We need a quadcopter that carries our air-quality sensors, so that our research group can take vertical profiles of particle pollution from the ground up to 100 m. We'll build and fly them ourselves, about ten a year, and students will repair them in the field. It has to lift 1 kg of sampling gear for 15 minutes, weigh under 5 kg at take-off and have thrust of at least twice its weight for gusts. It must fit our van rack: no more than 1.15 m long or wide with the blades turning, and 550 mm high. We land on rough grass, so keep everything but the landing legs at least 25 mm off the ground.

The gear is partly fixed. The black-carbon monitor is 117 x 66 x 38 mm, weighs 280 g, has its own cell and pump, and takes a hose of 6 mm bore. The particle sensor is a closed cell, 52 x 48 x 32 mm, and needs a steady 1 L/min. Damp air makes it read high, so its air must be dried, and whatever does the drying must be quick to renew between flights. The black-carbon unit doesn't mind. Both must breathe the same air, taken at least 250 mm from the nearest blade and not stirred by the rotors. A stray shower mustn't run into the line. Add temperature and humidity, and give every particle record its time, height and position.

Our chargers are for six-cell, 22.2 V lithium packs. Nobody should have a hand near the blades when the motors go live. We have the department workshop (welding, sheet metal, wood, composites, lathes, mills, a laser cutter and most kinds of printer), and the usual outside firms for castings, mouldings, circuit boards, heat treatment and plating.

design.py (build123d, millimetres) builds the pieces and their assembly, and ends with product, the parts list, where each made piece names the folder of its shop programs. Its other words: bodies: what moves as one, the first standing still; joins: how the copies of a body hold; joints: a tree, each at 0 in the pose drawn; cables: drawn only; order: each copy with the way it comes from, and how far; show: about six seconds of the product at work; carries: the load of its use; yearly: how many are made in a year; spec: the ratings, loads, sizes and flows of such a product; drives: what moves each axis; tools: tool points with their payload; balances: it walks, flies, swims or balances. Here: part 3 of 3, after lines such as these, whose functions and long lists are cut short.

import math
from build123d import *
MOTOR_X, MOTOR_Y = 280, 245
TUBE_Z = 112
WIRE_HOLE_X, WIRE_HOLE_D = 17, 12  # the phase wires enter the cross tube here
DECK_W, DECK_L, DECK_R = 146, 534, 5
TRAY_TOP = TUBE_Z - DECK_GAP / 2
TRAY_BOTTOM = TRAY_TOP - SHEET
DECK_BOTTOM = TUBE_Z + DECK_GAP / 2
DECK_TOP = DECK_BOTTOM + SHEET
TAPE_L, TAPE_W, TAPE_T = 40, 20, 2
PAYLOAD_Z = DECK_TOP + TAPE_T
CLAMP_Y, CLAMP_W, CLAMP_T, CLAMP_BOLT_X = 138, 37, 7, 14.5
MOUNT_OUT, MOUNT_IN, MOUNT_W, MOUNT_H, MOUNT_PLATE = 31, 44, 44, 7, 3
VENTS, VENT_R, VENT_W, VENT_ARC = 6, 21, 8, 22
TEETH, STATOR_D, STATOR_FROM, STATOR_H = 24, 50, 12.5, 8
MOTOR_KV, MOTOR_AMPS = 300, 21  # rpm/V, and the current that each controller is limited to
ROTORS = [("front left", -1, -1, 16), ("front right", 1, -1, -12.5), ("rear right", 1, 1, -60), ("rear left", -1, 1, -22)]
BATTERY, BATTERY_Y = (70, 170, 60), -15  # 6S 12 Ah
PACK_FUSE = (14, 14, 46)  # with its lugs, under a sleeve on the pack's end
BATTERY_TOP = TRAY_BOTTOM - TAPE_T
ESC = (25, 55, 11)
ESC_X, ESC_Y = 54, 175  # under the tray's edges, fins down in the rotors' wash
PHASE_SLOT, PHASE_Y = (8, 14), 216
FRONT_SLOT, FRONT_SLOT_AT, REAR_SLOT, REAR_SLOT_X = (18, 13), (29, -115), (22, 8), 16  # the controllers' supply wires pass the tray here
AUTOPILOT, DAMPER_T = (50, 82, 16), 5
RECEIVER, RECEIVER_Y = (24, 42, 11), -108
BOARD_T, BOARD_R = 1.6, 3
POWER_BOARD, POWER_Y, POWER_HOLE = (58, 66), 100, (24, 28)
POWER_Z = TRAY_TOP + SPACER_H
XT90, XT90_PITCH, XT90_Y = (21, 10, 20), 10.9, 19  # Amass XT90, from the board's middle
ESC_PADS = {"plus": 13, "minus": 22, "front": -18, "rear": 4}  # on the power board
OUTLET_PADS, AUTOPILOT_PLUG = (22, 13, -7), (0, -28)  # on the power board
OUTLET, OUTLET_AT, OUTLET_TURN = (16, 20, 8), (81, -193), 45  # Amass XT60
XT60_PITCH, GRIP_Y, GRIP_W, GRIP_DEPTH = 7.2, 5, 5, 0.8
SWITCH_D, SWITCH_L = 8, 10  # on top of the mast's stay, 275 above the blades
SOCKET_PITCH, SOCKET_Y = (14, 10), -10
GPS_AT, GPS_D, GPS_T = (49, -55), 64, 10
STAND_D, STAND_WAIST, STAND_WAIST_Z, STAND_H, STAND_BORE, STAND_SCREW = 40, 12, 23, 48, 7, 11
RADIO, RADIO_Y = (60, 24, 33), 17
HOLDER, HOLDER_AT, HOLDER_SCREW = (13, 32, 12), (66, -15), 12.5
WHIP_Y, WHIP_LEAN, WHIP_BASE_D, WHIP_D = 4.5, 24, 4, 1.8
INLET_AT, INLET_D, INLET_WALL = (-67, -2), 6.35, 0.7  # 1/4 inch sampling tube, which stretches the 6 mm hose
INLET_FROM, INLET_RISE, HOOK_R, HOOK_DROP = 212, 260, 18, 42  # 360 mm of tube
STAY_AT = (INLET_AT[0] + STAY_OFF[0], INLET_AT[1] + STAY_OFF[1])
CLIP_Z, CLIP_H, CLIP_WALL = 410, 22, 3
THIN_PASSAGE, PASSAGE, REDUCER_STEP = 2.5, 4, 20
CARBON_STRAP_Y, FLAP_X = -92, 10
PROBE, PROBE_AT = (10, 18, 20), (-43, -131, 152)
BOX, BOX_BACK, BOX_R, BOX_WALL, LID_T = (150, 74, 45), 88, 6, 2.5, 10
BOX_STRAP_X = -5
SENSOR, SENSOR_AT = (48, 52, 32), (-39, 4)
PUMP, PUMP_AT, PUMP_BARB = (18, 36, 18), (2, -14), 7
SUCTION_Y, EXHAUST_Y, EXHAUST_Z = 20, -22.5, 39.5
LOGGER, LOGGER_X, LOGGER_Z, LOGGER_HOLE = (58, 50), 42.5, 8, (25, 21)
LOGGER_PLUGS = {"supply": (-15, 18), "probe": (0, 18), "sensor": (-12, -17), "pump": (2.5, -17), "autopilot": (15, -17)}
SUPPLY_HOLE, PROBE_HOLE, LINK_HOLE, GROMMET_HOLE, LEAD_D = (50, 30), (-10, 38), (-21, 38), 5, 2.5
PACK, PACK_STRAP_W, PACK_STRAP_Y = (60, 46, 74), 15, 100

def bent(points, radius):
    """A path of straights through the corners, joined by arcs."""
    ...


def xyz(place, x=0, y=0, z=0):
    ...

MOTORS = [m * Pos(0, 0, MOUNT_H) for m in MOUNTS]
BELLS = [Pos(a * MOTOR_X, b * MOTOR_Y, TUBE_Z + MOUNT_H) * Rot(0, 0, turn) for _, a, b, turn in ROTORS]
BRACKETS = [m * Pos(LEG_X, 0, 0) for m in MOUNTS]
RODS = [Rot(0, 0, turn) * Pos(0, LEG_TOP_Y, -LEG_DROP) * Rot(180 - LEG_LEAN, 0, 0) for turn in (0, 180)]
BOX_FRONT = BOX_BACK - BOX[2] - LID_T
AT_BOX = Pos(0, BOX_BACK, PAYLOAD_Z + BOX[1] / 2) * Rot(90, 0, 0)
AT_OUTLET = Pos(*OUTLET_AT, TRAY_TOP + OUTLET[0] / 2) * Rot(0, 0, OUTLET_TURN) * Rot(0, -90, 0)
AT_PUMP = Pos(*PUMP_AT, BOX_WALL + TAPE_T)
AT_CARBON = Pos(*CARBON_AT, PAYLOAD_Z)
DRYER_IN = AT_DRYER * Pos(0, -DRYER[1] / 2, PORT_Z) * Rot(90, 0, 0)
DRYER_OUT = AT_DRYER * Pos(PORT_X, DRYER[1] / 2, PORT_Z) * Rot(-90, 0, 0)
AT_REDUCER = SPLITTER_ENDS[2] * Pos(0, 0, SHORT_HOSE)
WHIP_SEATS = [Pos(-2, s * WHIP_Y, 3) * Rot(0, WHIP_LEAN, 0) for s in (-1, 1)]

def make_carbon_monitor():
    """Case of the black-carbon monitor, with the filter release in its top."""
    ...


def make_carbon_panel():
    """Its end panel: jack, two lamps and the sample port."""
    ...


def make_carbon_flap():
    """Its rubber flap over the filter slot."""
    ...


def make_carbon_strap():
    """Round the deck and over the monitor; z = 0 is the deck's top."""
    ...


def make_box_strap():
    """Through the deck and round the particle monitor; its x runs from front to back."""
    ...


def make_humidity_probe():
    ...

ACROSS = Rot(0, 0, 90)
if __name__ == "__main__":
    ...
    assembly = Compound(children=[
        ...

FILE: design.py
        Pos(BOX_STRAP_X, 0, DECK_TOP) * ACROSS * make_box_strap(),  # Box strap-1
        AT_CARBON * make_carbon_monitor(),  # Carbon monitor-1
        AT_CARBON * make_carbon_panel(),  # Carbon monitor panel-1
        AT_CARBON * make_carbon_flap(),  # Carbon monitor flap-1
        Pos(0, CARBON_STRAP_Y, DECK_TOP) * make_carbon_strap(),  # Carbon strap-1
        Pos(*PROBE_AT) * make_humidity_probe(),  # Humidity probe-1
    ])


# ---------------------------------------------------------------- product
def made(folder, material, finish):
    return {"folder": folder, "material": material, "finish": finish}


def bought(name, material, finish, grams, **more):
    return {"bought": name, "material": material, "finish": finish, "grams": grams, **more}


def standard(name, finish="blackened steel"):
    return {"bought": name, "finish": finish}


def copies(name, *numbers):
    return [f"{name}-{n}" for n in numbers]


def run(name, count, k=1):
    """The k-th set of count copies."""
    return copies(name, *range((k - 1) * count + 1, k * count + 1))


ALU, CARBON_FIBRE = "aluminium 6061-T6", "carbon fibre composite"
BLACK, BLACK_METAL, GREEN, RED, WHITE = "#141416 plastic", "#17171a anodised aluminium", "#7fb069 anodised aluminium", "#e3301f plastic", "#efedf0 plastic"
HOSE = "conductive silicone hose 6 x 8.5"
THIN_HOSE = "conductive silicone hose 4 x 6"
MOTOR_KIT = f"frameless brushless outer-rotor motor 5008, wound stator of 24 slots and 28 magnets, {MOTOR_KV} rpm/V, 22.2 V 25 A"
HOOK_AND_LOOP, WIDE_WASHER = "self-adhesive hook-and-loop pad 48 x 68, peels apart by hand", "wide washer ISO 7093, 3.2 x 9 x 0.8"
AETHALOMETER = "black-carbon monitor microAeth AE51, own cell, pump and logger"
PIECES = {
    "Deck": made("deck", "plywood", "#10151f paint"),
    "Tray": made("tray", "plywood", "maple"),
    "Cross tube": bought("carbon fibre tube 22 x 20 x 486, drilled and notched", CARBON_FIBRE, "#2b2a2e plastic", 49),
    "Tube grommet": bought("rubber edge grommet 12", "rubber", "black rubber", 0.3),
    "Spar": bought("carbon fibre tube 22 x 18 x 444, drilled", CARBON_FIBRE, "#2b2a2e plastic", 86),
    "Tee clamp": made("tee_clamp", "PA12", BLACK),
    "Tee screw": standard("ISO4762 M3x16"),
    "Tee nut": standard("ISO10511 M3", "stainless steel"),
    "Ring screw": standard("ISO4762 M3x20"),
    "Ring insert": standard("INSERT M3x6", "brass"),
    "Cross bolt": standard("ISO4762 M3x35"),
    "Cross nut": standard("ISO10511 M3", "stainless steel"),
    "Tee washer": standard("ISO7089 M3", "stainless steel"),
    "Spar clamp lower": made("spar_clamp_lower", ALU, BLACK_METAL),
    "Spar clamp upper": made("spar_clamp_upper", ALU, BLACK_METAL),
    "Clamp bolt": standard("ISO4762 M3x20"),
    "Clamp washer": bought(WIDE_WASHER + ", black", "stainless steel 304", "blackened steel", 0.35),
    "Clamp screw": standard("ISO7380 M3x10"),
    "Standoff": made("standoff", ALU, BLACK_METAL),
    "Deck washer": bought(WIDE_WASHER, "stainless steel 304", "stainless steel", 0.35),
    "Deck screw": standard("ISO7380 M3x10"),
    "Tray screw": standard("ISO7380 M3x10", "stainless steel"),
    "Tray washer": bought(WIDE_WASHER, "stainless steel 304", "stainless steel", 0.35),
    "Mount top": made("mount_top", ALU, BLACK_METAL),
    "Mount bottom": made("mount_bottom", ALU, BLACK_METAL),
    "Mount screw": standard("ISO7380 M3x14"),
    "Leg bracket": made("leg_bracket", "PA12", "#232428 plastic"),
    "Leg screw": standard("ISO7380 M3x20"),
    "Keel screw": standard("ISO7380 M3x8"),
    "Leg insert": standard("INSERT M3x6", "brass"),
    "Mount dowel": standard("ISO2338 3x8", "stainless steel"),
    "Leg": bought("carbon fibre tube 10 x 8 x 89", CARBON_FIBRE, "#0c0c0e plastic", 3.7),
    "Foot": made("foot", "PA12", BLACK),
    "Motor base": made("motor_base", ALU, GREEN),
    "Stator": bought(MOTOR_KIT, "copper", "copper", 66),
    "Bearing outer ring": {"bought": "BEARING 685"},
    "Motor screw": standard("ISO4762 M3x8"),
    "Bearing inner ring": {"bought": "BEARING 685"},
    "Motor shaft": made("motor_shaft", "stainless steel 420", "stainless steel"),
    "Rotor cover": made("rotor_cover", ALU, GREEN),
    "Flux ring": made("flux_ring", "mild steel S235", "#0d0d0f paint"),
    "Magnet ring": bought(MOTOR_KIT, "neodymium", "nickel", 13),
    "Grub screw": standard("ISO4026 M3x5"),
    "Shim": bought("shim washer 5 x 7 x 0.5", "brass", "brass", 0.1),
    "E-clip": standard("DIN6799 3.2"),
    "Propeller CW": bought("carbon propeller 18 x 5.5 in, clockwise", CARBON_FIBRE, "#565b6e plastic", 38),
    "Propeller CCW": bought("carbon propeller 18 x 5.5 in, anticlockwise", CARBON_FIBRE, "#565b6e plastic", 38),
    "Propeller screw": standard("ISO4762 M3x10", "stainless steel"),
    "Foam tape": bought("double-sided foam tape pad 40 x 20 x 2", "foam", "#303030 plastic", 0.5),
    "Foam pad": bought("non-slip foam pad 40 x 20 x 2, adhesive on the underside only", "foam", "#303030 plastic", 0.5),
    "Speed controller": bought(f"brushless speed controller 6S 40 A, sensorless, with current sensing and its limit set to {MOTOR_AMPS} A", "FR4", BLACK, 30),
    "Controller tie": bought("cable tie 3.6 x 150, trimmed", "PA6", BLACK, 0.3),
    "Receiver": bought("control receiver 5 V 0.1 A", "ABS", BLACK, 12),
    "Damper": made("damper", "foam", "#303030 plastic"),
    "Autopilot": bought("autopilot with gyroscopes, accelerometers and barometer, 5 V 0.5 A", "ABS", "#26282c plastic", 38),
    "Board spacer": made("board_spacer", ALU, BLACK_METAL),
    "Spacer screw": standard("ISO7380 M3x6", "stainless steel"),
    "Power board": made("power_board", "FR4", "green plastic"),
    "Board screw": standard("ISO7380 M3x5", "stainless steel"),
    "Battery socket": bought("XT90 socket 90 A for boards", "PA6", "#f2b705 plastic", 8),
    "Battery plug": bought("XT90-S anti-spark plug 90 A", "PA6", "#f2b705 plastic", 9),
    "Battery pad": made("battery_pad", "foam", "#303030 plastic"),
    "Battery": bought("high-density lithium polymer battery 6S 22.2 V 12 Ah 10C with balance lead", "PVC", "#2c2f38 plastic", 1320),
    "Pack fuse": bought("bolt-down strip fuse 125 A, 32 V DC, breaking 2,000 A, with lugs and heat-shrink sleeve", "PA6", BLACK, 20),
    "Battery cradle": made("battery_cradle", "PA12", BLACK),
    "Battery strap": bought("hook-and-loop strap 20 x 400", "fabric", "black fabric", 6),
    "Outlet": bought("XT60 socket, auxiliary outlet 22.2 V 5 A", "PA6", "#f2a705 plastic", 4),
    "Outlet bridge": made("outlet_bridge", "PA12", BLACK),
    "Bridge screw": standard("TAPPING 2.9x9.5", "stainless steel"),
    "Arming switch": bought("arming push switch with lamp, 3.3 V, body 8", "ABS", RED, 2),
    "Antenna stand": made("antenna_stand", "PETG", RED),
    "Satellite antenna": bought("satellite receiver with compass, 5 V 0.05 A", "ABS", "#343846 plastic", 33),
    "Radio": bought("telemetry radio 433 MHz 1 W, 5 V 0.6 A", "ABS", "#1830c8 plastic", 45),
    "Whip holder": made("whip_holder", "PA12", BLACK),
    "Whip A": bought("wire whip antenna 433 MHz", "copper", BLACK, 3),
    "Whip B": bought("diversity wire whip antenna 433 MHz", "copper", BLACK, 3),
    "Fitting screw": standard("TAPPING 2.9x9.5", "stainless steel"),
    "Mast foot": made("mast_foot", "PETG", RED),
    "Stay": made("stay", "stainless steel 304", "stainless steel"),
    "Mast clip": made("mast_clip", "PETG", "#ff3c14 plastic"),
    "Inlet": made("inlet", "stainless steel 304", "stainless steel"),
    "Inlet hose": bought(HOSE + ", 302 long", "silicone", "black rubber", 10),
    "Mast tie": bought("cable tie 3.6 x 100", "PA6", BLACK, 0.3),
    "Hose tie short": bought("cable tie 3.6 x 100, blue", "PA6", "#6cc5e0 plastic", 0.4),
    "Hose tie long": bought("cable tie 3.6 x 150", "PA6", "#f3efe2 plastic", 0.6),
    "Splitter tie": bought("cable tie 3.6 x 100", "PA6", BLACK, 0.3),
    "Hose eye": made("hose_eye", "PA12", BLACK),
    "Splitter": made("splitter", "resin", WHITE),
    "Branch hose": bought(HOSE + ", 32 long", "silicone", "black rubber", 1),
    "Short hose": bought(HOSE + ", 17 long", "silicone", "black rubber", 0.6),
    "Reducer": made("reducer", "acetal (POM)", WHITE),
    "Reducer clip": made("reducer_clip", "PA12", BLACK),
    "Thin hose": bought("conductive silicone hose 4 x 7, 66 long", "silicone", "black rubber", 2),
    "Dryer pad": bought(HOOK_AND_LOOP, "fabric", WHITE, 1.5),
    "Dryer loop pad": bought(HOOK_AND_LOOP, "fabric", WHITE, 1.5),
    "Dryer insert": standard("INSERT M2x4", "brass"),
    "Dryer body": made("dryer_body", "acrylic", "#0b5a94 plastic"),
    "Inlet nipple": made("inlet_nipple", ALU, "aluminium"),
    "Outlet nipple": made("outlet_nipple", ALU, "aluminium"),
    "Mesh tube": bought("stainless wire mesh sleeve 6 x 60", "stainless steel 304", "stainless steel", 2, flexible=True),
    # Loose beads, drawn as two solid layers
    "Gel bed": bought("indicating silica gel beads, 12 g", "silica gel", "#2158c8 plastic", 12),
    "Gel cover": bought("indicating silica gel beads, 16 g", "silica gel", "#2158c8 plastic", 16),
    "Dryer gasket": made("dryer_gasket", "foam", "black rubber"),
    "Dryer lid": made("dryer_lid", "acrylic", "#1c7fbe plastic"),
    "Dryer screw": standard("ISO7045 M2x8", "stainless steel"),
    "Arch hose": bought(HOSE + ", 271 long", "silicone", "black rubber", 9),
    "Elbow": bought("barbed hose elbow 90 degrees, for hose of 6 mm bore", "PP", WHITE, 2),
    "Riser hose": bought(HOSE + ", 30 long", "silicone", "black rubber", 1),
    "Inlet collar": made("inlet_collar", ALU, "#f0401e anodised aluminium"),
    "Monitor box": made("monitor_box", "PA12", WHITE),
    "Particle sensor": bought("laser particle sensor PM1, PM2.5, PM10, closed cell with a sealing inlet port, for 1 L/min, 5 V 0.1 A", "ABS", "#9aa3ad plastic", 60),
    "Sample pump": bought("miniature air pump with flow sensor and regulator, 1 L/min, 50 mbar, 5 V 0.2 A", "ABS", "#26282c plastic", 22),
    "Suction hose": bought("silicone vacuum hose 4 x 7, moulded elbow of 90 degrees, legs cut to 17 and 16", "silicone", "black rubber", 0.9),
    "Exhaust hose": bought(THIN_HOSE + ", 90 long", "silicone", "black rubber", 1.5),
    "Logger board": made("logger_board", "FR4", "green plastic"),
    "Logger screw": standard("TAPPING 2.2x6.5", "stainless steel"),
    "Box grommet": bought("rubber grommet 5 x 2.5", "rubber", "black rubber", 0.2),
    "Monitor lid": made("monitor_lid", "PA12", WHITE),
    "Facia": made("facia", "acrylic", "#221c26 plastic"),
    "Lid screw": standard("TAPPING 2.9x16", "stainless steel"),
    "Payload pack": bought("lithium-ion power pack 5 V 2 A, 10 Ah, with protection and thermistor", "PVC", "#ffe600 plastic", 230),
    "Pack strap": bought("hook-and-loop strap 15 x 350", "fabric", "black fabric", 4),
    "Box strap": bought("webbing strap 20 x 400 with buckle", "fabric", "black fabric", 12),
    "Carbon monitor": bought(AETHALOMETER, "ABS", "#1272d2 plastic", 270),
    "Carbon monitor panel": bought(AETHALOMETER, "ABS", "#a3a6b8 plastic", 8),
    "Carbon monitor flap": bought(AETHALOMETER, "rubber", "black rubber", 2),
    "Carbon strap": bought("webbing strap 20 x 400 with buckle", "fabric", "black fabric", 12),
    "Humidity probe": bought("temperature and humidity probe 5 V 2 mA", "ABS", "#e6bb3c plastic", 5),
}

def motor_steps(k):
    """Motor, mount and leg of corner k are built on the bench; the mount's screws are drawn tight once it is on the tube."""
    n = lambda name: [f"{name}-{k}"]
    way = lambda x, y: [round(v, 4) for v in Vector(xyz(BELLS[k - 1], x, y)) - BELLS[k - 1].position]
    bearing = lambda i: [f"Bearing outer ring-{i}", f"Bearing inner ring-{i}"]
    return [
        {"group": f"rotor {k}", "steps": [
            {"put": n("Rotor cover")}, put(n("Motor shaft"), DOWN, 20), put(n("Grub screw"), way(0, 1), 25),
            put(n("Flux ring"), DOWN, 20), put(n("Magnet ring"), DOWN, 20)]},
        {"group": f"motor {k}", "steps": [
            {"put": n("Motor base")}, put(bearing(2 * k - 1), DOWN, 10), put(bearing(2 * k), UP, 10), put(n("Stator"), UP, 20),
            put([f"@rotor {k}"], UP, 35), put(n("Shim"), DOWN, 8), put(n("E-clip"), way(-1, 0), 12),
            put(n("Mount top"), DOWN, 20), put(run("Motor screw", 4, k), DOWN, 15)]},
        {"group": f"leg {k}", "steps": [
            {"put": n("Leg bracket")},
            put(run("Leg insert", 4, k), UP, 10),
            *(put([f"Leg-{2 * k - 1 + i}"], heading(BRACKETS[k - 1] * rod), 18) for i, rod in enumerate(RODS)),
            put(n("Foot"), DOWN, 15)]},
        {"group": f"corner {k}", "steps": [
            {"put": [f"@leg {k}"]}, put(n("Mount bottom"), UP, 15), put(n("Mount dowel"), UP, 20), put(run("Keel screw", 2, k), UP, 20),
            put([f"@motor {k}"], UP, 20), put(run("Mount screw", 4, k), UP, 45), put(run("Leg screw", 2, k), UP, 30)]},
        {"group": f"tee {k}", "steps": [{"put": n("Tee clamp")}, put(run("Ring insert", 2, k), DOWN, 10)]}]


def put(names, way, travel):
    return {"put": [names] if isinstance(names, str) else names, "from": list(way), "travel": travel}


def soft(names, how="threaded"):
    return {"put": [names] if isinstance(names, str) else names, "in_place": how}


def heading(place, sign=1):
    return [round(sign * v, 5) for v in Vector(xyz(place, z=1)) - place.position]


UP, DOWN, LEFT, RIGHT, FRONT, BACK = (0, 0, 1), (0, 0, -1), (-1, 0, 0), (1, 0, 0), (0, -1, 0), (0, 1, 0)
FOUR = (1, 2, 3, 4)
ORDER = [
    *(step for k in FOUR for step in motor_steps(k)),
    {"group": "rear tube", "steps": [
        {"put": ["Cross tube-2"]}, put(copies("Tube grommet", 3, 4), FRONT, 10), put(["@tee 3"], RIGHT, 220), put(["@tee 4"], LEFT, 220)]},
    {"group": "power board", "steps": [{"put": ["Power board-1"]}, put("Battery socket-1", DOWN, 10)]},
    {"group": "flight pack", "steps": [{"put": ["Battery-1"]}, put("Pack fuse-1", BACK, 10)]},
    {"group": "tray", "steps": [
        {"put": ["Tray-1"]}, put(run("Standoff", 4), UP, 10), put(run("Tray washer", 4), DOWN, 10), put(run("Tray screw", 4), DOWN, 15),
        put(run("Board spacer", 4), UP, 10), put(run("Spacer screw", 4), DOWN, 15),
        put("Outlet-1", UP, 10), put("Outlet bridge-1", UP, 20), put(run("Bridge screw", 2), DOWN, 15),
        put(run("Foam tape", 4), DOWN, 10), put(run("Speed controller", 4), DOWN, 20), soft(run("Controller tie", 4), "tied"),
        put("Foam tape-5", UP, 10), put("Receiver-1", UP, 20), put("Damper-1", UP, 10), put("Autopilot-1", UP, 20),
        put(["@power board"], UP, 20), put(run("Board screw", 4), UP, 15), put("Battery pad-1", DOWN, 10)]},
    {"group": "dryer", "steps": [
        {"put": ["Dryer body-1"]}, put(run("Dryer insert", 4), UP, 10), put("Gel bed-1", UP, 25), put("Inlet nipple-1", heading(DRYER_IN), 12), put("Outlet nipple-1", heading(DRYER_OUT), 12),
        soft("Mesh tube-1"), put("Gel cover-1", UP, 25), put("Dryer gasket-1", UP, 10), put("Dryer lid-1", UP, 10), put(run("Dryer screw", 4), UP, 12)]},
    {"group": "splitter", "steps": [{"put": ["Splitter-1"]}, put("Short hose-1", heading(AT_REDUCER), 10), put("Reducer-1", heading(AT_REDUCER), 10)]},
    {"group": "particle monitor", "steps": [
        {"put": ["Monitor box-1"]}, put("Box grommet-1", BACK, 8), put(copies("Box grommet", 2, 3), LEFT, 8), put(copies("Foam tape", 8, 9), FRONT, 50),
        put(["Particle sensor-1", "Sample pump-1"], FRONT, 50), put("Inlet collar-1", UP, 15), put("Logger board-1", FRONT, 50), put(run("Logger screw", 4), FRONT, 50),
        soft(["Suction hose-1", "Exhaust hose-1"]), put("Monitor lid-1", FRONT, 10), put("Facia-1", FRONT, 10), put(run("Lid screw", 4), FRONT, 20)]},
    # The deck is fitted out on the bench, where its straps and the switch's lead are threaded from both sides
    {"group": "deck", "steps": [
        {"put": ["Deck-1"]}, put(["Mast foot-1", "Antenna stand-1", "Whip holder-1", "Reducer clip-1", "Hose eye-1"], UP, 10), put(run("Fitting screw", 8), DOWN, 15),
        put([*copies("Foam tape", 6, 7), *run("Foam pad", 4)], UP, 10), put(["Dryer pad-1", "Dryer loop pad-1"], UP, 10),
        put(["@particle monitor"], UP, 80), soft("Box strap-1", "tied"), put("Payload pack-1", UP, 80), soft("Pack strap-1", "tied"), put("Radio-1", FRONT, 25),
        put("Satellite antenna-1", UP, 15), put("Whip A-1", heading(WHIP_SEATS[0]), 12), put("Whip B-1", heading(WHIP_SEATS[1]), 12),
        put("Stay-1", UP, 25), put("Mast clip-1", UP, 30), put("Arming switch-1", UP, 15)]},
    {"put": ["Cross tube-1"]}, put(copies("Tube grommet", 1, 2), BACK, 10), put(["@tee 1"], LEFT, 220), put(["@tee 2"], RIGHT, 220),
    put(run("Spar", 2), BACK, 35), put(["@rear tube"], BACK, 35),
    put(run("Tee washer", 24), UP, 20), put(run("Cross nut", 8), DOWN, 10), put(run("Cross bolt", 8), UP, 40), put(run("Ring screw", 8), UP, 35),
    put(run("Tee screw", 8), UP, 20), put(run("Tee washer", 8, 4), DOWN, 15), put(run("Tee nut", 8), DOWN, 15),
    *(step for k in FOUR for step in (put(f"Spar clamp upper-{k}", UP, 20), put(f"Spar clamp lower-{k}", DOWN, 20), put(run("Clamp bolt", 2, k), DOWN, 30))),
    *(put([f"@corner {k}"], (a, 0, 0), 45) for k, (_, a, _, _) in enumerate(ROTORS, 1)),
    put(["@tray"], DOWN, 40), put(run("Tray washer", 4, 2), DOWN, 10), put(run("Tray screw", 4, 2), DOWN, 15),
    # The battery straps are threaded while the bay is open from above
    put(["@flight pack"], DOWN, 20), put("Battery cradle-1", DOWN, 70), soft(run("Battery strap", 2), "tied"),
    put(["@deck"], UP, 40), put([*run("Deck washer", 4), *run("Clamp washer", 4)], UP, 10), put([*run("Deck screw", 4), *run("Clamp screw", 4)], UP, 15),
    {"put": ["Carbon monitor-1", "Carbon monitor panel-1", "Carbon monitor flap-1"], "path": [[0, 0, 5], [0, -70, 0]]}, put("Humidity probe-1", LEFT, 20),
    put(["@dryer"], UP, 40), put(["@splitter"], [-v for v in heading(AT_REDUCER * Rot(0, 90, 0))], 20), soft("Branch hose-1"), soft("Thin hose-1"),
    put("Riser hose-1", UP, 12), put("Elbow-1", UP, 12), soft("Arch hose-1"), put("Inlet-1", UP, 230), soft("Inlet hose-1"),
    soft(["Mast tie-1", "Hose tie short-1", "Hose tie long-1", "Splitter tie-1"], "tied"), soft("Carbon strap-1", "tied"),
    put([*run("Propeller CW", 2), *run("Propeller CCW", 2)], UP, 10), put(run("Propeller screw", 8), UP, 15), put("Battery plug-1", DOWN, 15),
]


def corner_joins(k):
    tube, spar = f"Cross tube-{(k + 1) // 2}", f"Spar-{1 if ROTORS[k - 1][1] < 0 else 2}"
    pair = lambda a, b, how: [f"{a}-{k}", f"{b}-{k}", how]
    return [[f"Tee clamp-{k}", tube, "clamp"], [f"Tee clamp-{k}", spar, "clamp"], [f"Mount top-{k}", tube, "clamp"], [f"Mount bottom-{k}", tube, "clamp"],
            [f"Tube grommet-{k}", tube, "press"],  # grommets are squeezed in and held by their lips
            *([leg, f"{name}-{k}", "glue"] for leg in run("Leg", 2, k) for name in ("Leg bracket", "Foot")),
            *([ring, f"Motor base-{k}", "press"] for ring in run("Bearing outer ring", 2, k)),
            *([brass, f"Leg bracket-{k}", "press"] for brass in run("Leg insert", 4, k)), *([brass, f"Tee clamp-{k}", "press"] for brass in run("Ring insert", 2, k)),
            pair("Mount dowel", "Mount bottom", "press"), [f"Controller tie-{k}", f"Speed controller-{k}", "tie"],
            pair("Stator", "Motor base", "glue"), pair("Motor shaft", "Rotor cover", "press"), pair("Flux ring", "Rotor cover", "glue"),
            pair("Magnet ring", "Flux ring", "glue"), pair("E-clip", "Motor shaft", "snap")]


TAPED = [*(("Tray-1", esc) for esc in run("Speed controller", 4)), ("Tray-1", "Receiver-1"), ("Deck-1", "Radio-1"), ("Deck-1", "Payload pack-1"),
         ("Monitor box-1", "Particle sensor-1"), ("Monitor box-1", "Sample pump-1")]
# Screws in metal threads have a locking patch, which the standard names don't say
SINGLE_JOINS = {
    # Probe and antenna disc are held with adhesive tape
    "glue": [("Damper", "Tray"), ("Damper", "Autopilot"), ("Battery pad", "Tray"), ("Pack fuse", "Battery"), ("Satellite antenna", "Antenna stand"),
             ("Whip A", "Whip holder"), ("Whip B", "Whip holder"), ("Stay", "Mast foot"), ("Mast clip", "Stay"), ("Mast clip", "Inlet"), ("Arming switch", "Mast clip"),
             ("Dryer pad", "Deck"), ("Dryer loop pad", "Dryer body"), ("Inlet nipple", "Dryer body"), ("Outlet nipple", "Dryer body"),
             ("Inlet collar", "Monitor box"), ("Facia", "Monitor lid"), ("Humidity probe", "Carbon monitor")],
    "snap": [("Reducer", "Reducer clip")],
    # The battery plug holds by its contact springs and pulls off by hand
    "press": [("Inlet hose", "Inlet"), ("Inlet hose", "Splitter"), ("Branch hose", "Splitter"), ("Branch hose", "Carbon monitor panel"), ("Short hose", "Splitter"),
              ("Short hose", "Reducer"), ("Thin hose", "Reducer"), ("Thin hose", "Inlet nipple"), ("Mesh tube", "Inlet nipple"), ("Mesh tube", "Outlet nipple"),
              ("Arch hose", "Outlet nipple"), ("Arch hose", "Elbow"), ("Riser hose", "Elbow"), ("Riser hose", "Inlet collar"), ("Inlet collar", "Particle sensor"),
              ("Suction hose", "Particle sensor"), ("Suction hose", "Sample pump"), ("Exhaust hose", "Sample pump"),
              ("Battery plug", "Battery socket"), ("Carbon monitor flap", "Carbon monitor panel")],
    "solder": [("Battery socket", "Power board")],
    # Straps and ties are drawn as closed loops; they shut by buckle, hook-and-loop or ratchet
    "tie": [("Mast tie", "Stay"), ("Mast tie", "Inlet hose"), ("Hose tie short", "Deck"), ("Hose tie short", "Inlet hose"), ("Hose tie long", "Deck"), ("Hose tie long", "Inlet hose"), ("Splitter tie", "Inlet hose"),
            ("Carbon strap", "Deck"), ("Carbon strap", "Carbon monitor"), ("Box strap", "Deck"), ("Box strap", "Monitor box"), ("Pack strap", "Deck"), ("Pack strap", "Payload pack")]}
JOINS = [
    *(join for k in FOUR for join in corner_joins(k)),
    *([f"Spar clamp {half}-{n}", f"Spar-{(n - 1) % 2 + 1}", "clamp"] for n in FOUR for half in ("lower", "upper")),
    *([f"Foam tape-{n}", piece, "glue"] for n, pair in enumerate(TAPED, 1) for piece in pair),
    *([pad, "Deck-1", "glue"] for pad in run("Foam pad", 4)),
    *([strap, held, "tie"] for strap in run("Battery strap", 2) for held in ("Battery-1", "Battery cradle-1")),
    *([grommet, "Monitor box-1", "press"] for grommet in run("Box grommet", 3)),
    *([brass, "Dryer body-1", "press"] for brass in run("Dryer insert", 4)),
    *([f"{a}-1", f"{b}-1", how] for how, pairs in SINGLE_JOINS.items() for a, b in pairs),
]


def cable(d, colour, *stations):
    """Stations are (point, direction), all on the frame."""
    return {"d": d, "finish": f"{colour} rubber", "through": [["frame", [round(v, 2) for v in p], [round(v, 3) for v in Vector(way).normalized()]] for p, way in stations]}


def laid(d, *corners):
    """Stations of straights through the corners, bent at 3.3 diameters."""
    edges = bent(corners, 3.3 * d).order_edges()
    return [(edges[0] @ 0, edges[0] % 0), *((e @ 1, e % 1) for e in edges if e.length > 0.5)]


def rotor_cables(a, b):
    """Three phases, two supply wires and the signal lead of one speed controller; the phases pass beside the tee's cross bolt."""
    outward, y, low = (a, 0, 0), b * MOTOR_Y, TRAY_BOTTOM - TAPE_T - 5
    inner, outer, board = b * (ESC_Y - ESC[1] / 2), b * (ESC_Y + ESC[1] / 2), POWER_Z + BOARD_T
    rise, bend, high, turn = a * (MOTOR_X - VENT_R), 9.3, board + 11.5, b * CLAMP_Y
    for k in (-1, 0, 1):
        x, hole, lane, z, past = a * (ESC_X + 6 * k), a * WIRE_HOLE_X, b * (PHASE_Y + 3 * k), TUBE_Z - 3 * k, y + b * 4.5
        yield cable(2.8, "black", *laid(2.8, (x, outer, low), (x, lane, low), (hole, lane, low), (hole, lane, z), (hole, past, z), (a * DECK_W / 2, past, z)),
                    ((a * MOTOR_X / 2, y + 2.3 * k, TUBE_Z - 2.3 * k), outward), ((rise - a * 30, y + 3.2 * k, TUBE_Z), outward),
                    ((rise - a * bend, y + 3.2 * k, TUBE_Z), outward), ((rise, y + 3.2 * k, TUBE_Z + bend), UP), ((rise, y + 3.2 * k, TUBE_Z + MOUNT_H + STATOR_FROM - 2), UP))
    for pole, colour, lane, s in (("plus", "red", a * 28, -1), ("minus", "black", a * 32.5, 1)):
        px, py, x, drop = a * ESC_PADS[pole], POWER_Y + ESC_PADS["front" if b < 0 else "rear"], a * (ESC_X + 5.5 * s), FRONT_SLOT_AT[1] + 1.5 * s + 1
        down = [(px, py, board), (px, py, high), (lane, AUTOPILOT[1] / 2 + 7, high), (lane, drop, high), (lane, drop, low)] if b < 0 else [(px, py, POWER_Z), (px, py, low)]
        yield cable(3.4, colour, *laid(3.4, *down, (x, turn, low), (x, inner, low)))
    x, over = a * (ESC_X - 10), TRAY_TOP + 4
    slot = (a * (FRONT_SLOT_AT[0] - 6), FRONT_SLOT_AT[1] - 2) if b < 0 else (a * (REAR_SLOT_X - 7.5), POWER_Y + ESC_PADS["rear"])
    yield cable(1.8, "white", *laid(1.8, (x, inner, low), (x, turn + b, low), (*slot, low), (*slot, over), (slot[0], b * 66, over),
                                    (a * 12, b * 50, PLUG_Z), (a * 12, b * (AUTOPILOT[1] / 2 - 1), PLUG_Z)))


def outlet_cable(k, colour):
    """From the outlet under the spar and back to the power board."""
    pin, under, over, lane = (k - 0.5) * XT60_PITCH, TRAY_TOP + 2, DECK_BOTTOM - 4, 26 - 3 * k
    cross, pad = -ESC_Y + 9 + 9 * k, (OUTLET_PADS[k], POWER_Y + OUTLET_PADS[2])
    return cable(2.2, colour, *laid(2.2, xyz(AT_OUTLET, pin, OUTLET[1] / 2), xyz(AT_OUTLET, pin, OUTLET[1] / 2 + 8), (DECK_W / 2 - 6 + 2 * k, cross, under), (lane, cross, under),
                                    (lane, cross, over), (lane, AUTOPILOT[1] / 2, over), (*pad, over), (*pad, POWER_Z + BOARD_T)))


def top_socket(column, row, z):
    return column * SOCKET_PITCH[0], SOCKET_Y + row * SOCKET_PITCH[1] / 2, z


def logger_plug(name, height=LOGGER_Z + BOARD_T):
    return xyz(AT_BOX, LOGGER_X + LOGGER_PLUGS[name][0], LOGGER_PLUGS[name][1], height)


LEAD_Z = BATTERY_TOP - BATTERY[2] + 12
PLUG_Z = TRAY_TOP + DAMPER_T + AUTOPILOT[2] / 2
SOCKET_Z = TRAY_TOP + DAMPER_T + AUTOPILOT[2] - 1
PROBE_Z, LINK_Z = AT_BOX.position.Z + PROBE_HOLE[0], AT_BOX.position.Z + LINK_HOLE[0]

# Rails and what they feed
# 22.2 V, 32 A mean and 89 A peak: battery, 125 A fuse on its end, 10 AWG leads, XT90-S plug (90 A, the hard disconnect), shunt and planes of the power board.
#   Each speed controller (40 A, limited to 21 A) hangs on it by two 14 AWG wires and feeds its stator (25 A) by three 16 AWG phases inside the cross tube.
#   The auxiliary outlet hangs on it behind a 5 A fuse, by two 18 AWG wires.
# 5 V, 2 A: the power board's converter, by the six-core lead that also brings pack voltage and current to the autopilot.
#   The autopilot feeds and reads the receiver, the radio and the satellite antenna, each by its own lead; the radio feeds both whips by coaxial leads.
#   Four signal leads set the speed controllers. The arming switch on the mast cuts these signals, so the drives are dead while the battery is plugged in or out;
#   the pilot starts and stops them by radio, from a distance. The autopilot refuses a start until 20 s after the press, and asks for a new press after each landing.
#   There are no brakes and no encoders.
# 5 V, 0.4 A: the payload pack feeds the logger board, and that the particle sensor, the sample pump and the humidity probe.
#   A serial lead joins logger and autopilot: each record gets the satellite time, height and position, and goes to the ground over the radio too.
#   The records are read at the USB port in the box's right side. Supply, probe and serial lead unplug at their far ends when the box is lifted out.
# The black-carbon monitor runs on its own cell, has no lead, and its pump exhausts to the open air.
# The pack's fuse blows only on a short. There is no low-voltage cut-off, which would drop the aircraft: the autopilot reads voltage and current and lands before the pack runs low.
# A lead of several cores is drawn as one cable, without its plugs; the phases unplug at the speed controller
CABLES = [
    *(c for _, a, b, _ in ROTORS for c in rotor_cables(a, b)),
    *(cable(5.5, colour, *laid(5.5, (s * XT90_PITCH / 2, BATTERY_Y + BATTERY[1] / 2 + fuse, LEAD_Z), (s * XT90_PITCH / 2, POWER_Y + XT90_Y, LEAD_Z), (s * XT90_PITCH / 2, POWER_Y + XT90_Y, POWER_Z - 2 * XT90[2])))
      for s, colour, fuse in ((1, "red", PACK_FUSE[1]), (-1, "black", 0))),
    outlet_cable(0, "black"), outlet_cable(1, "red"),
    cable(3, "red", ((AUTOPILOT_PLUG[0], POWER_Y + AUTOPILOT_PLUG[1], POWER_Z + BOARD_T + 1.5), FRONT), ((0, AUTOPILOT[1] / 2 - 1, PLUG_Z), FRONT)),
    cable(2, "black", ((0, RECEIVER_Y + RECEIVER[1] / 2, TRAY_TOP + 7), BACK), ((0, 1 - AUTOPILOT[1] / 2, PLUG_Z), BACK)),
    cable(1.8, "red", *laid(1.8, (*STAY_AT, CLIP_Z + CLIP_H - SWITCH_L), (*STAY_AT, DECK_BOTTOM - 2), top_socket(-1, 1, DECK_BOTTOM - 2), top_socket(-1, 1, SOCKET_Z))),
    cable(2.5, "white", *laid(2.5, (0, RADIO_Y - RADIO[1] / 2, PAYLOAD_Z + 27), top_socket(0, 1, PAYLOAD_Z + 27), top_socket(0, 1, SOCKET_Z))),
    cable(2.5, "black", *laid(2.5, (*GPS_AT, DECK_TOP + STAND_H), (*GPS_AT, DECK_TOP + 5), (GPS_AT[0], -25, DECK_TOP + 5), top_socket(1, -1, DECK_TOP + 8), top_socket(1, -1, SOCKET_Z))),
    *(cable(1.8, "black", *laid(1.8, (RADIO[0] / 2 + 5, RADIO_Y + 5 * s, PAYLOAD_Z + 8), (50 + 2 * s, RADIO_Y + 5 * s, PAYLOAD_Z + 8), (50 + 2 * s, HOLDER_AT[1] + s * WHIP_Y, DECK_TOP + 6),
                                (HOLDER_AT[0] - 2.8, HOLDER_AT[1] + s * WHIP_Y, DECK_TOP + 6))) for s in (-1, 1)),
    cable(LEAD_D, "black", *laid(LEAD_D, xyz(AT_BOX, PACK[0] / 2, SUPPLY_HOLE[1], -28), xyz(AT_BOX, *SUPPLY_HOLE, -28), xyz(AT_BOX, *SUPPLY_HOLE, 26), logger_plug("supply", 26), logger_plug("supply"))),
    cable(LEAD_D, "black", *laid(LEAD_D, xyz(AT_BOX, SENSOR_AT[0] + SENSOR[0] / 2, -12, 28), logger_plug("sensor", 28), logger_plug("sensor"))),
    cable(LEAD_D, "black", *laid(LEAD_D, xyz(AT_BOX * AT_PUMP, 0, 10, PUMP[2]), xyz(AT_BOX, PUMP_AT[0], PUMP_AT[1] + 10, 33), logger_plug("pump", 33), logger_plug("pump"))),
    cable(LEAD_D, "black", *laid(LEAD_D, (PROBE_AT[0], PROBE_AT[1] + PROBE[1] / 2, PROBE_Z), (PROBE_AT[0], BOX_FRONT - 9, PROBE_Z), (-BOX[0] / 2 - 12, BOX_FRONT - 9, PROBE_Z),
                              xyz(AT_BOX, -BOX[0] / 2 - 12, *PROBE_HOLE), xyz(AT_BOX, SENSOR_AT[0], *PROBE_HOLE), logger_plug("probe", PROBE_HOLE[1]), logger_plug("probe"))),
    cable(LEAD_D, "red", *laid(LEAD_D, top_socket(-1, -1, SOCKET_Z), top_socket(-1, -1, LINK_Z), (-RADIO[0] / 2 - 4, top_socket(-1, -1, 0)[1], LINK_Z), (-RADIO[0] / 2 - 4, BOX_FRONT - 7, LINK_Z),
                            (-BOX[0] / 2 - 10, BOX_FRONT - 7, LINK_Z), xyz(AT_BOX, -BOX[0] / 2 - 10, *LINK_HOLE), xyz(AT_BOX, SENSOR_AT[0], *LINK_HOLE),
                            xyz(AT_BOX, -10, -15, LINK_HOLE[1]), logger_plug("autopilot", LINK_HOLE[1]), logger_plug("autopilot"))),
]

TURNING = ("Motor shaft", "Rotor cover", "Flux ring", "Magnet ring", "Grub screw", "Shim", "E-clip")
SPIN = {name: -a * b for name, a, b, _ in ROTORS}  # 1: anticlockwise from above

product = {
    "name": "H-frame quadcopter for air-quality profiles",
    "yearly": 10,
    "pieces": PIECES,
    "bodies": {"frame": ["Deck-1"], **{f"{name} rotor": [*(f"{piece}-{k}" for piece in TURNING), *run("Bearing inner ring", 2, k), *run("Propeller screw", 2, k),
                                                         f"Propeller {'CCW' if SPIN[name] > 0 else 'CW'}-{(k + 1) // 2}"] for k, name in enumerate(SPIN, 1)}},
    "joins": JOINS,
    "joints": [{"name": name, "type": "hinge", "on": "frame", "moves": f"{name} rotor", "at": list(xyz(motor, z=STATOR_FROM)), "axis": [0, 0, 1]} for name, motor in zip(SPIN, MOTORS)],
    # 300 rpm/V is 0.032 N m/A: 13 A rated, 21 A at the controllers' limit. Hover takes 11 N and 0.26 N m at 3,400 rpm; peak torque gives 28 N at 5,400 rpm in still air,
    # on 20 V. The controllers govern the speed to 6,000 rpm, which only an unloaded propeller reaches
    "drives": [{"joint": name, "by": [f"Stator-{k}", f"Magnet ring-{k}"], "rated": 0.42, "peak": 0.66, "speed": 36000, "brake": False} for k, name in enumerate(SPIN, 1)],
    "tools": [{"on": "Deck-1", "at": [0, 0, DECK_TOP], "payload_kg": 1}],
    "balances": True,
    "cables": CABLES,
    "order": ORDER,
    "show": [{"move": {name: way * turns * 360 for name, way in SPIN.items()}, "seconds": seconds, "steady": True} for turns, seconds in ((1, 1.5), (4, 1.5), (14, 3))],
    "carries": [{"on": ["Deck-1"], "newtons": 10}],
    "spec": {
        "grams": 4300,
        "volts": 22.2, "watts": 700, "run_hours": 0.25,
        "loads": [{"on": f"Mount top-{k}", "newtons": 28, "way": [0, 0, 1], "at": list(xyz(motor))} for k, motor in enumerate(MOTORS, 1)],
        # The pump draws 1 L/min through inlet, dryer and sensor, which costs about 80 Pa of its 5,000
        "flows": [{"of": "air", "bar": 0.05, "in": [INLET_AT[0] - 2 * HOOK_R, INLET_AT[1], INLET_FROM + INLET_RISE - HOOK_DROP + 3],
                   "out": list(xyz(AT_BOX, BOX[0] / 2 - 2, EXHAUST_Y, EXHAUST_Z)), "bore": THIN_PASSAGE}],
    },
}
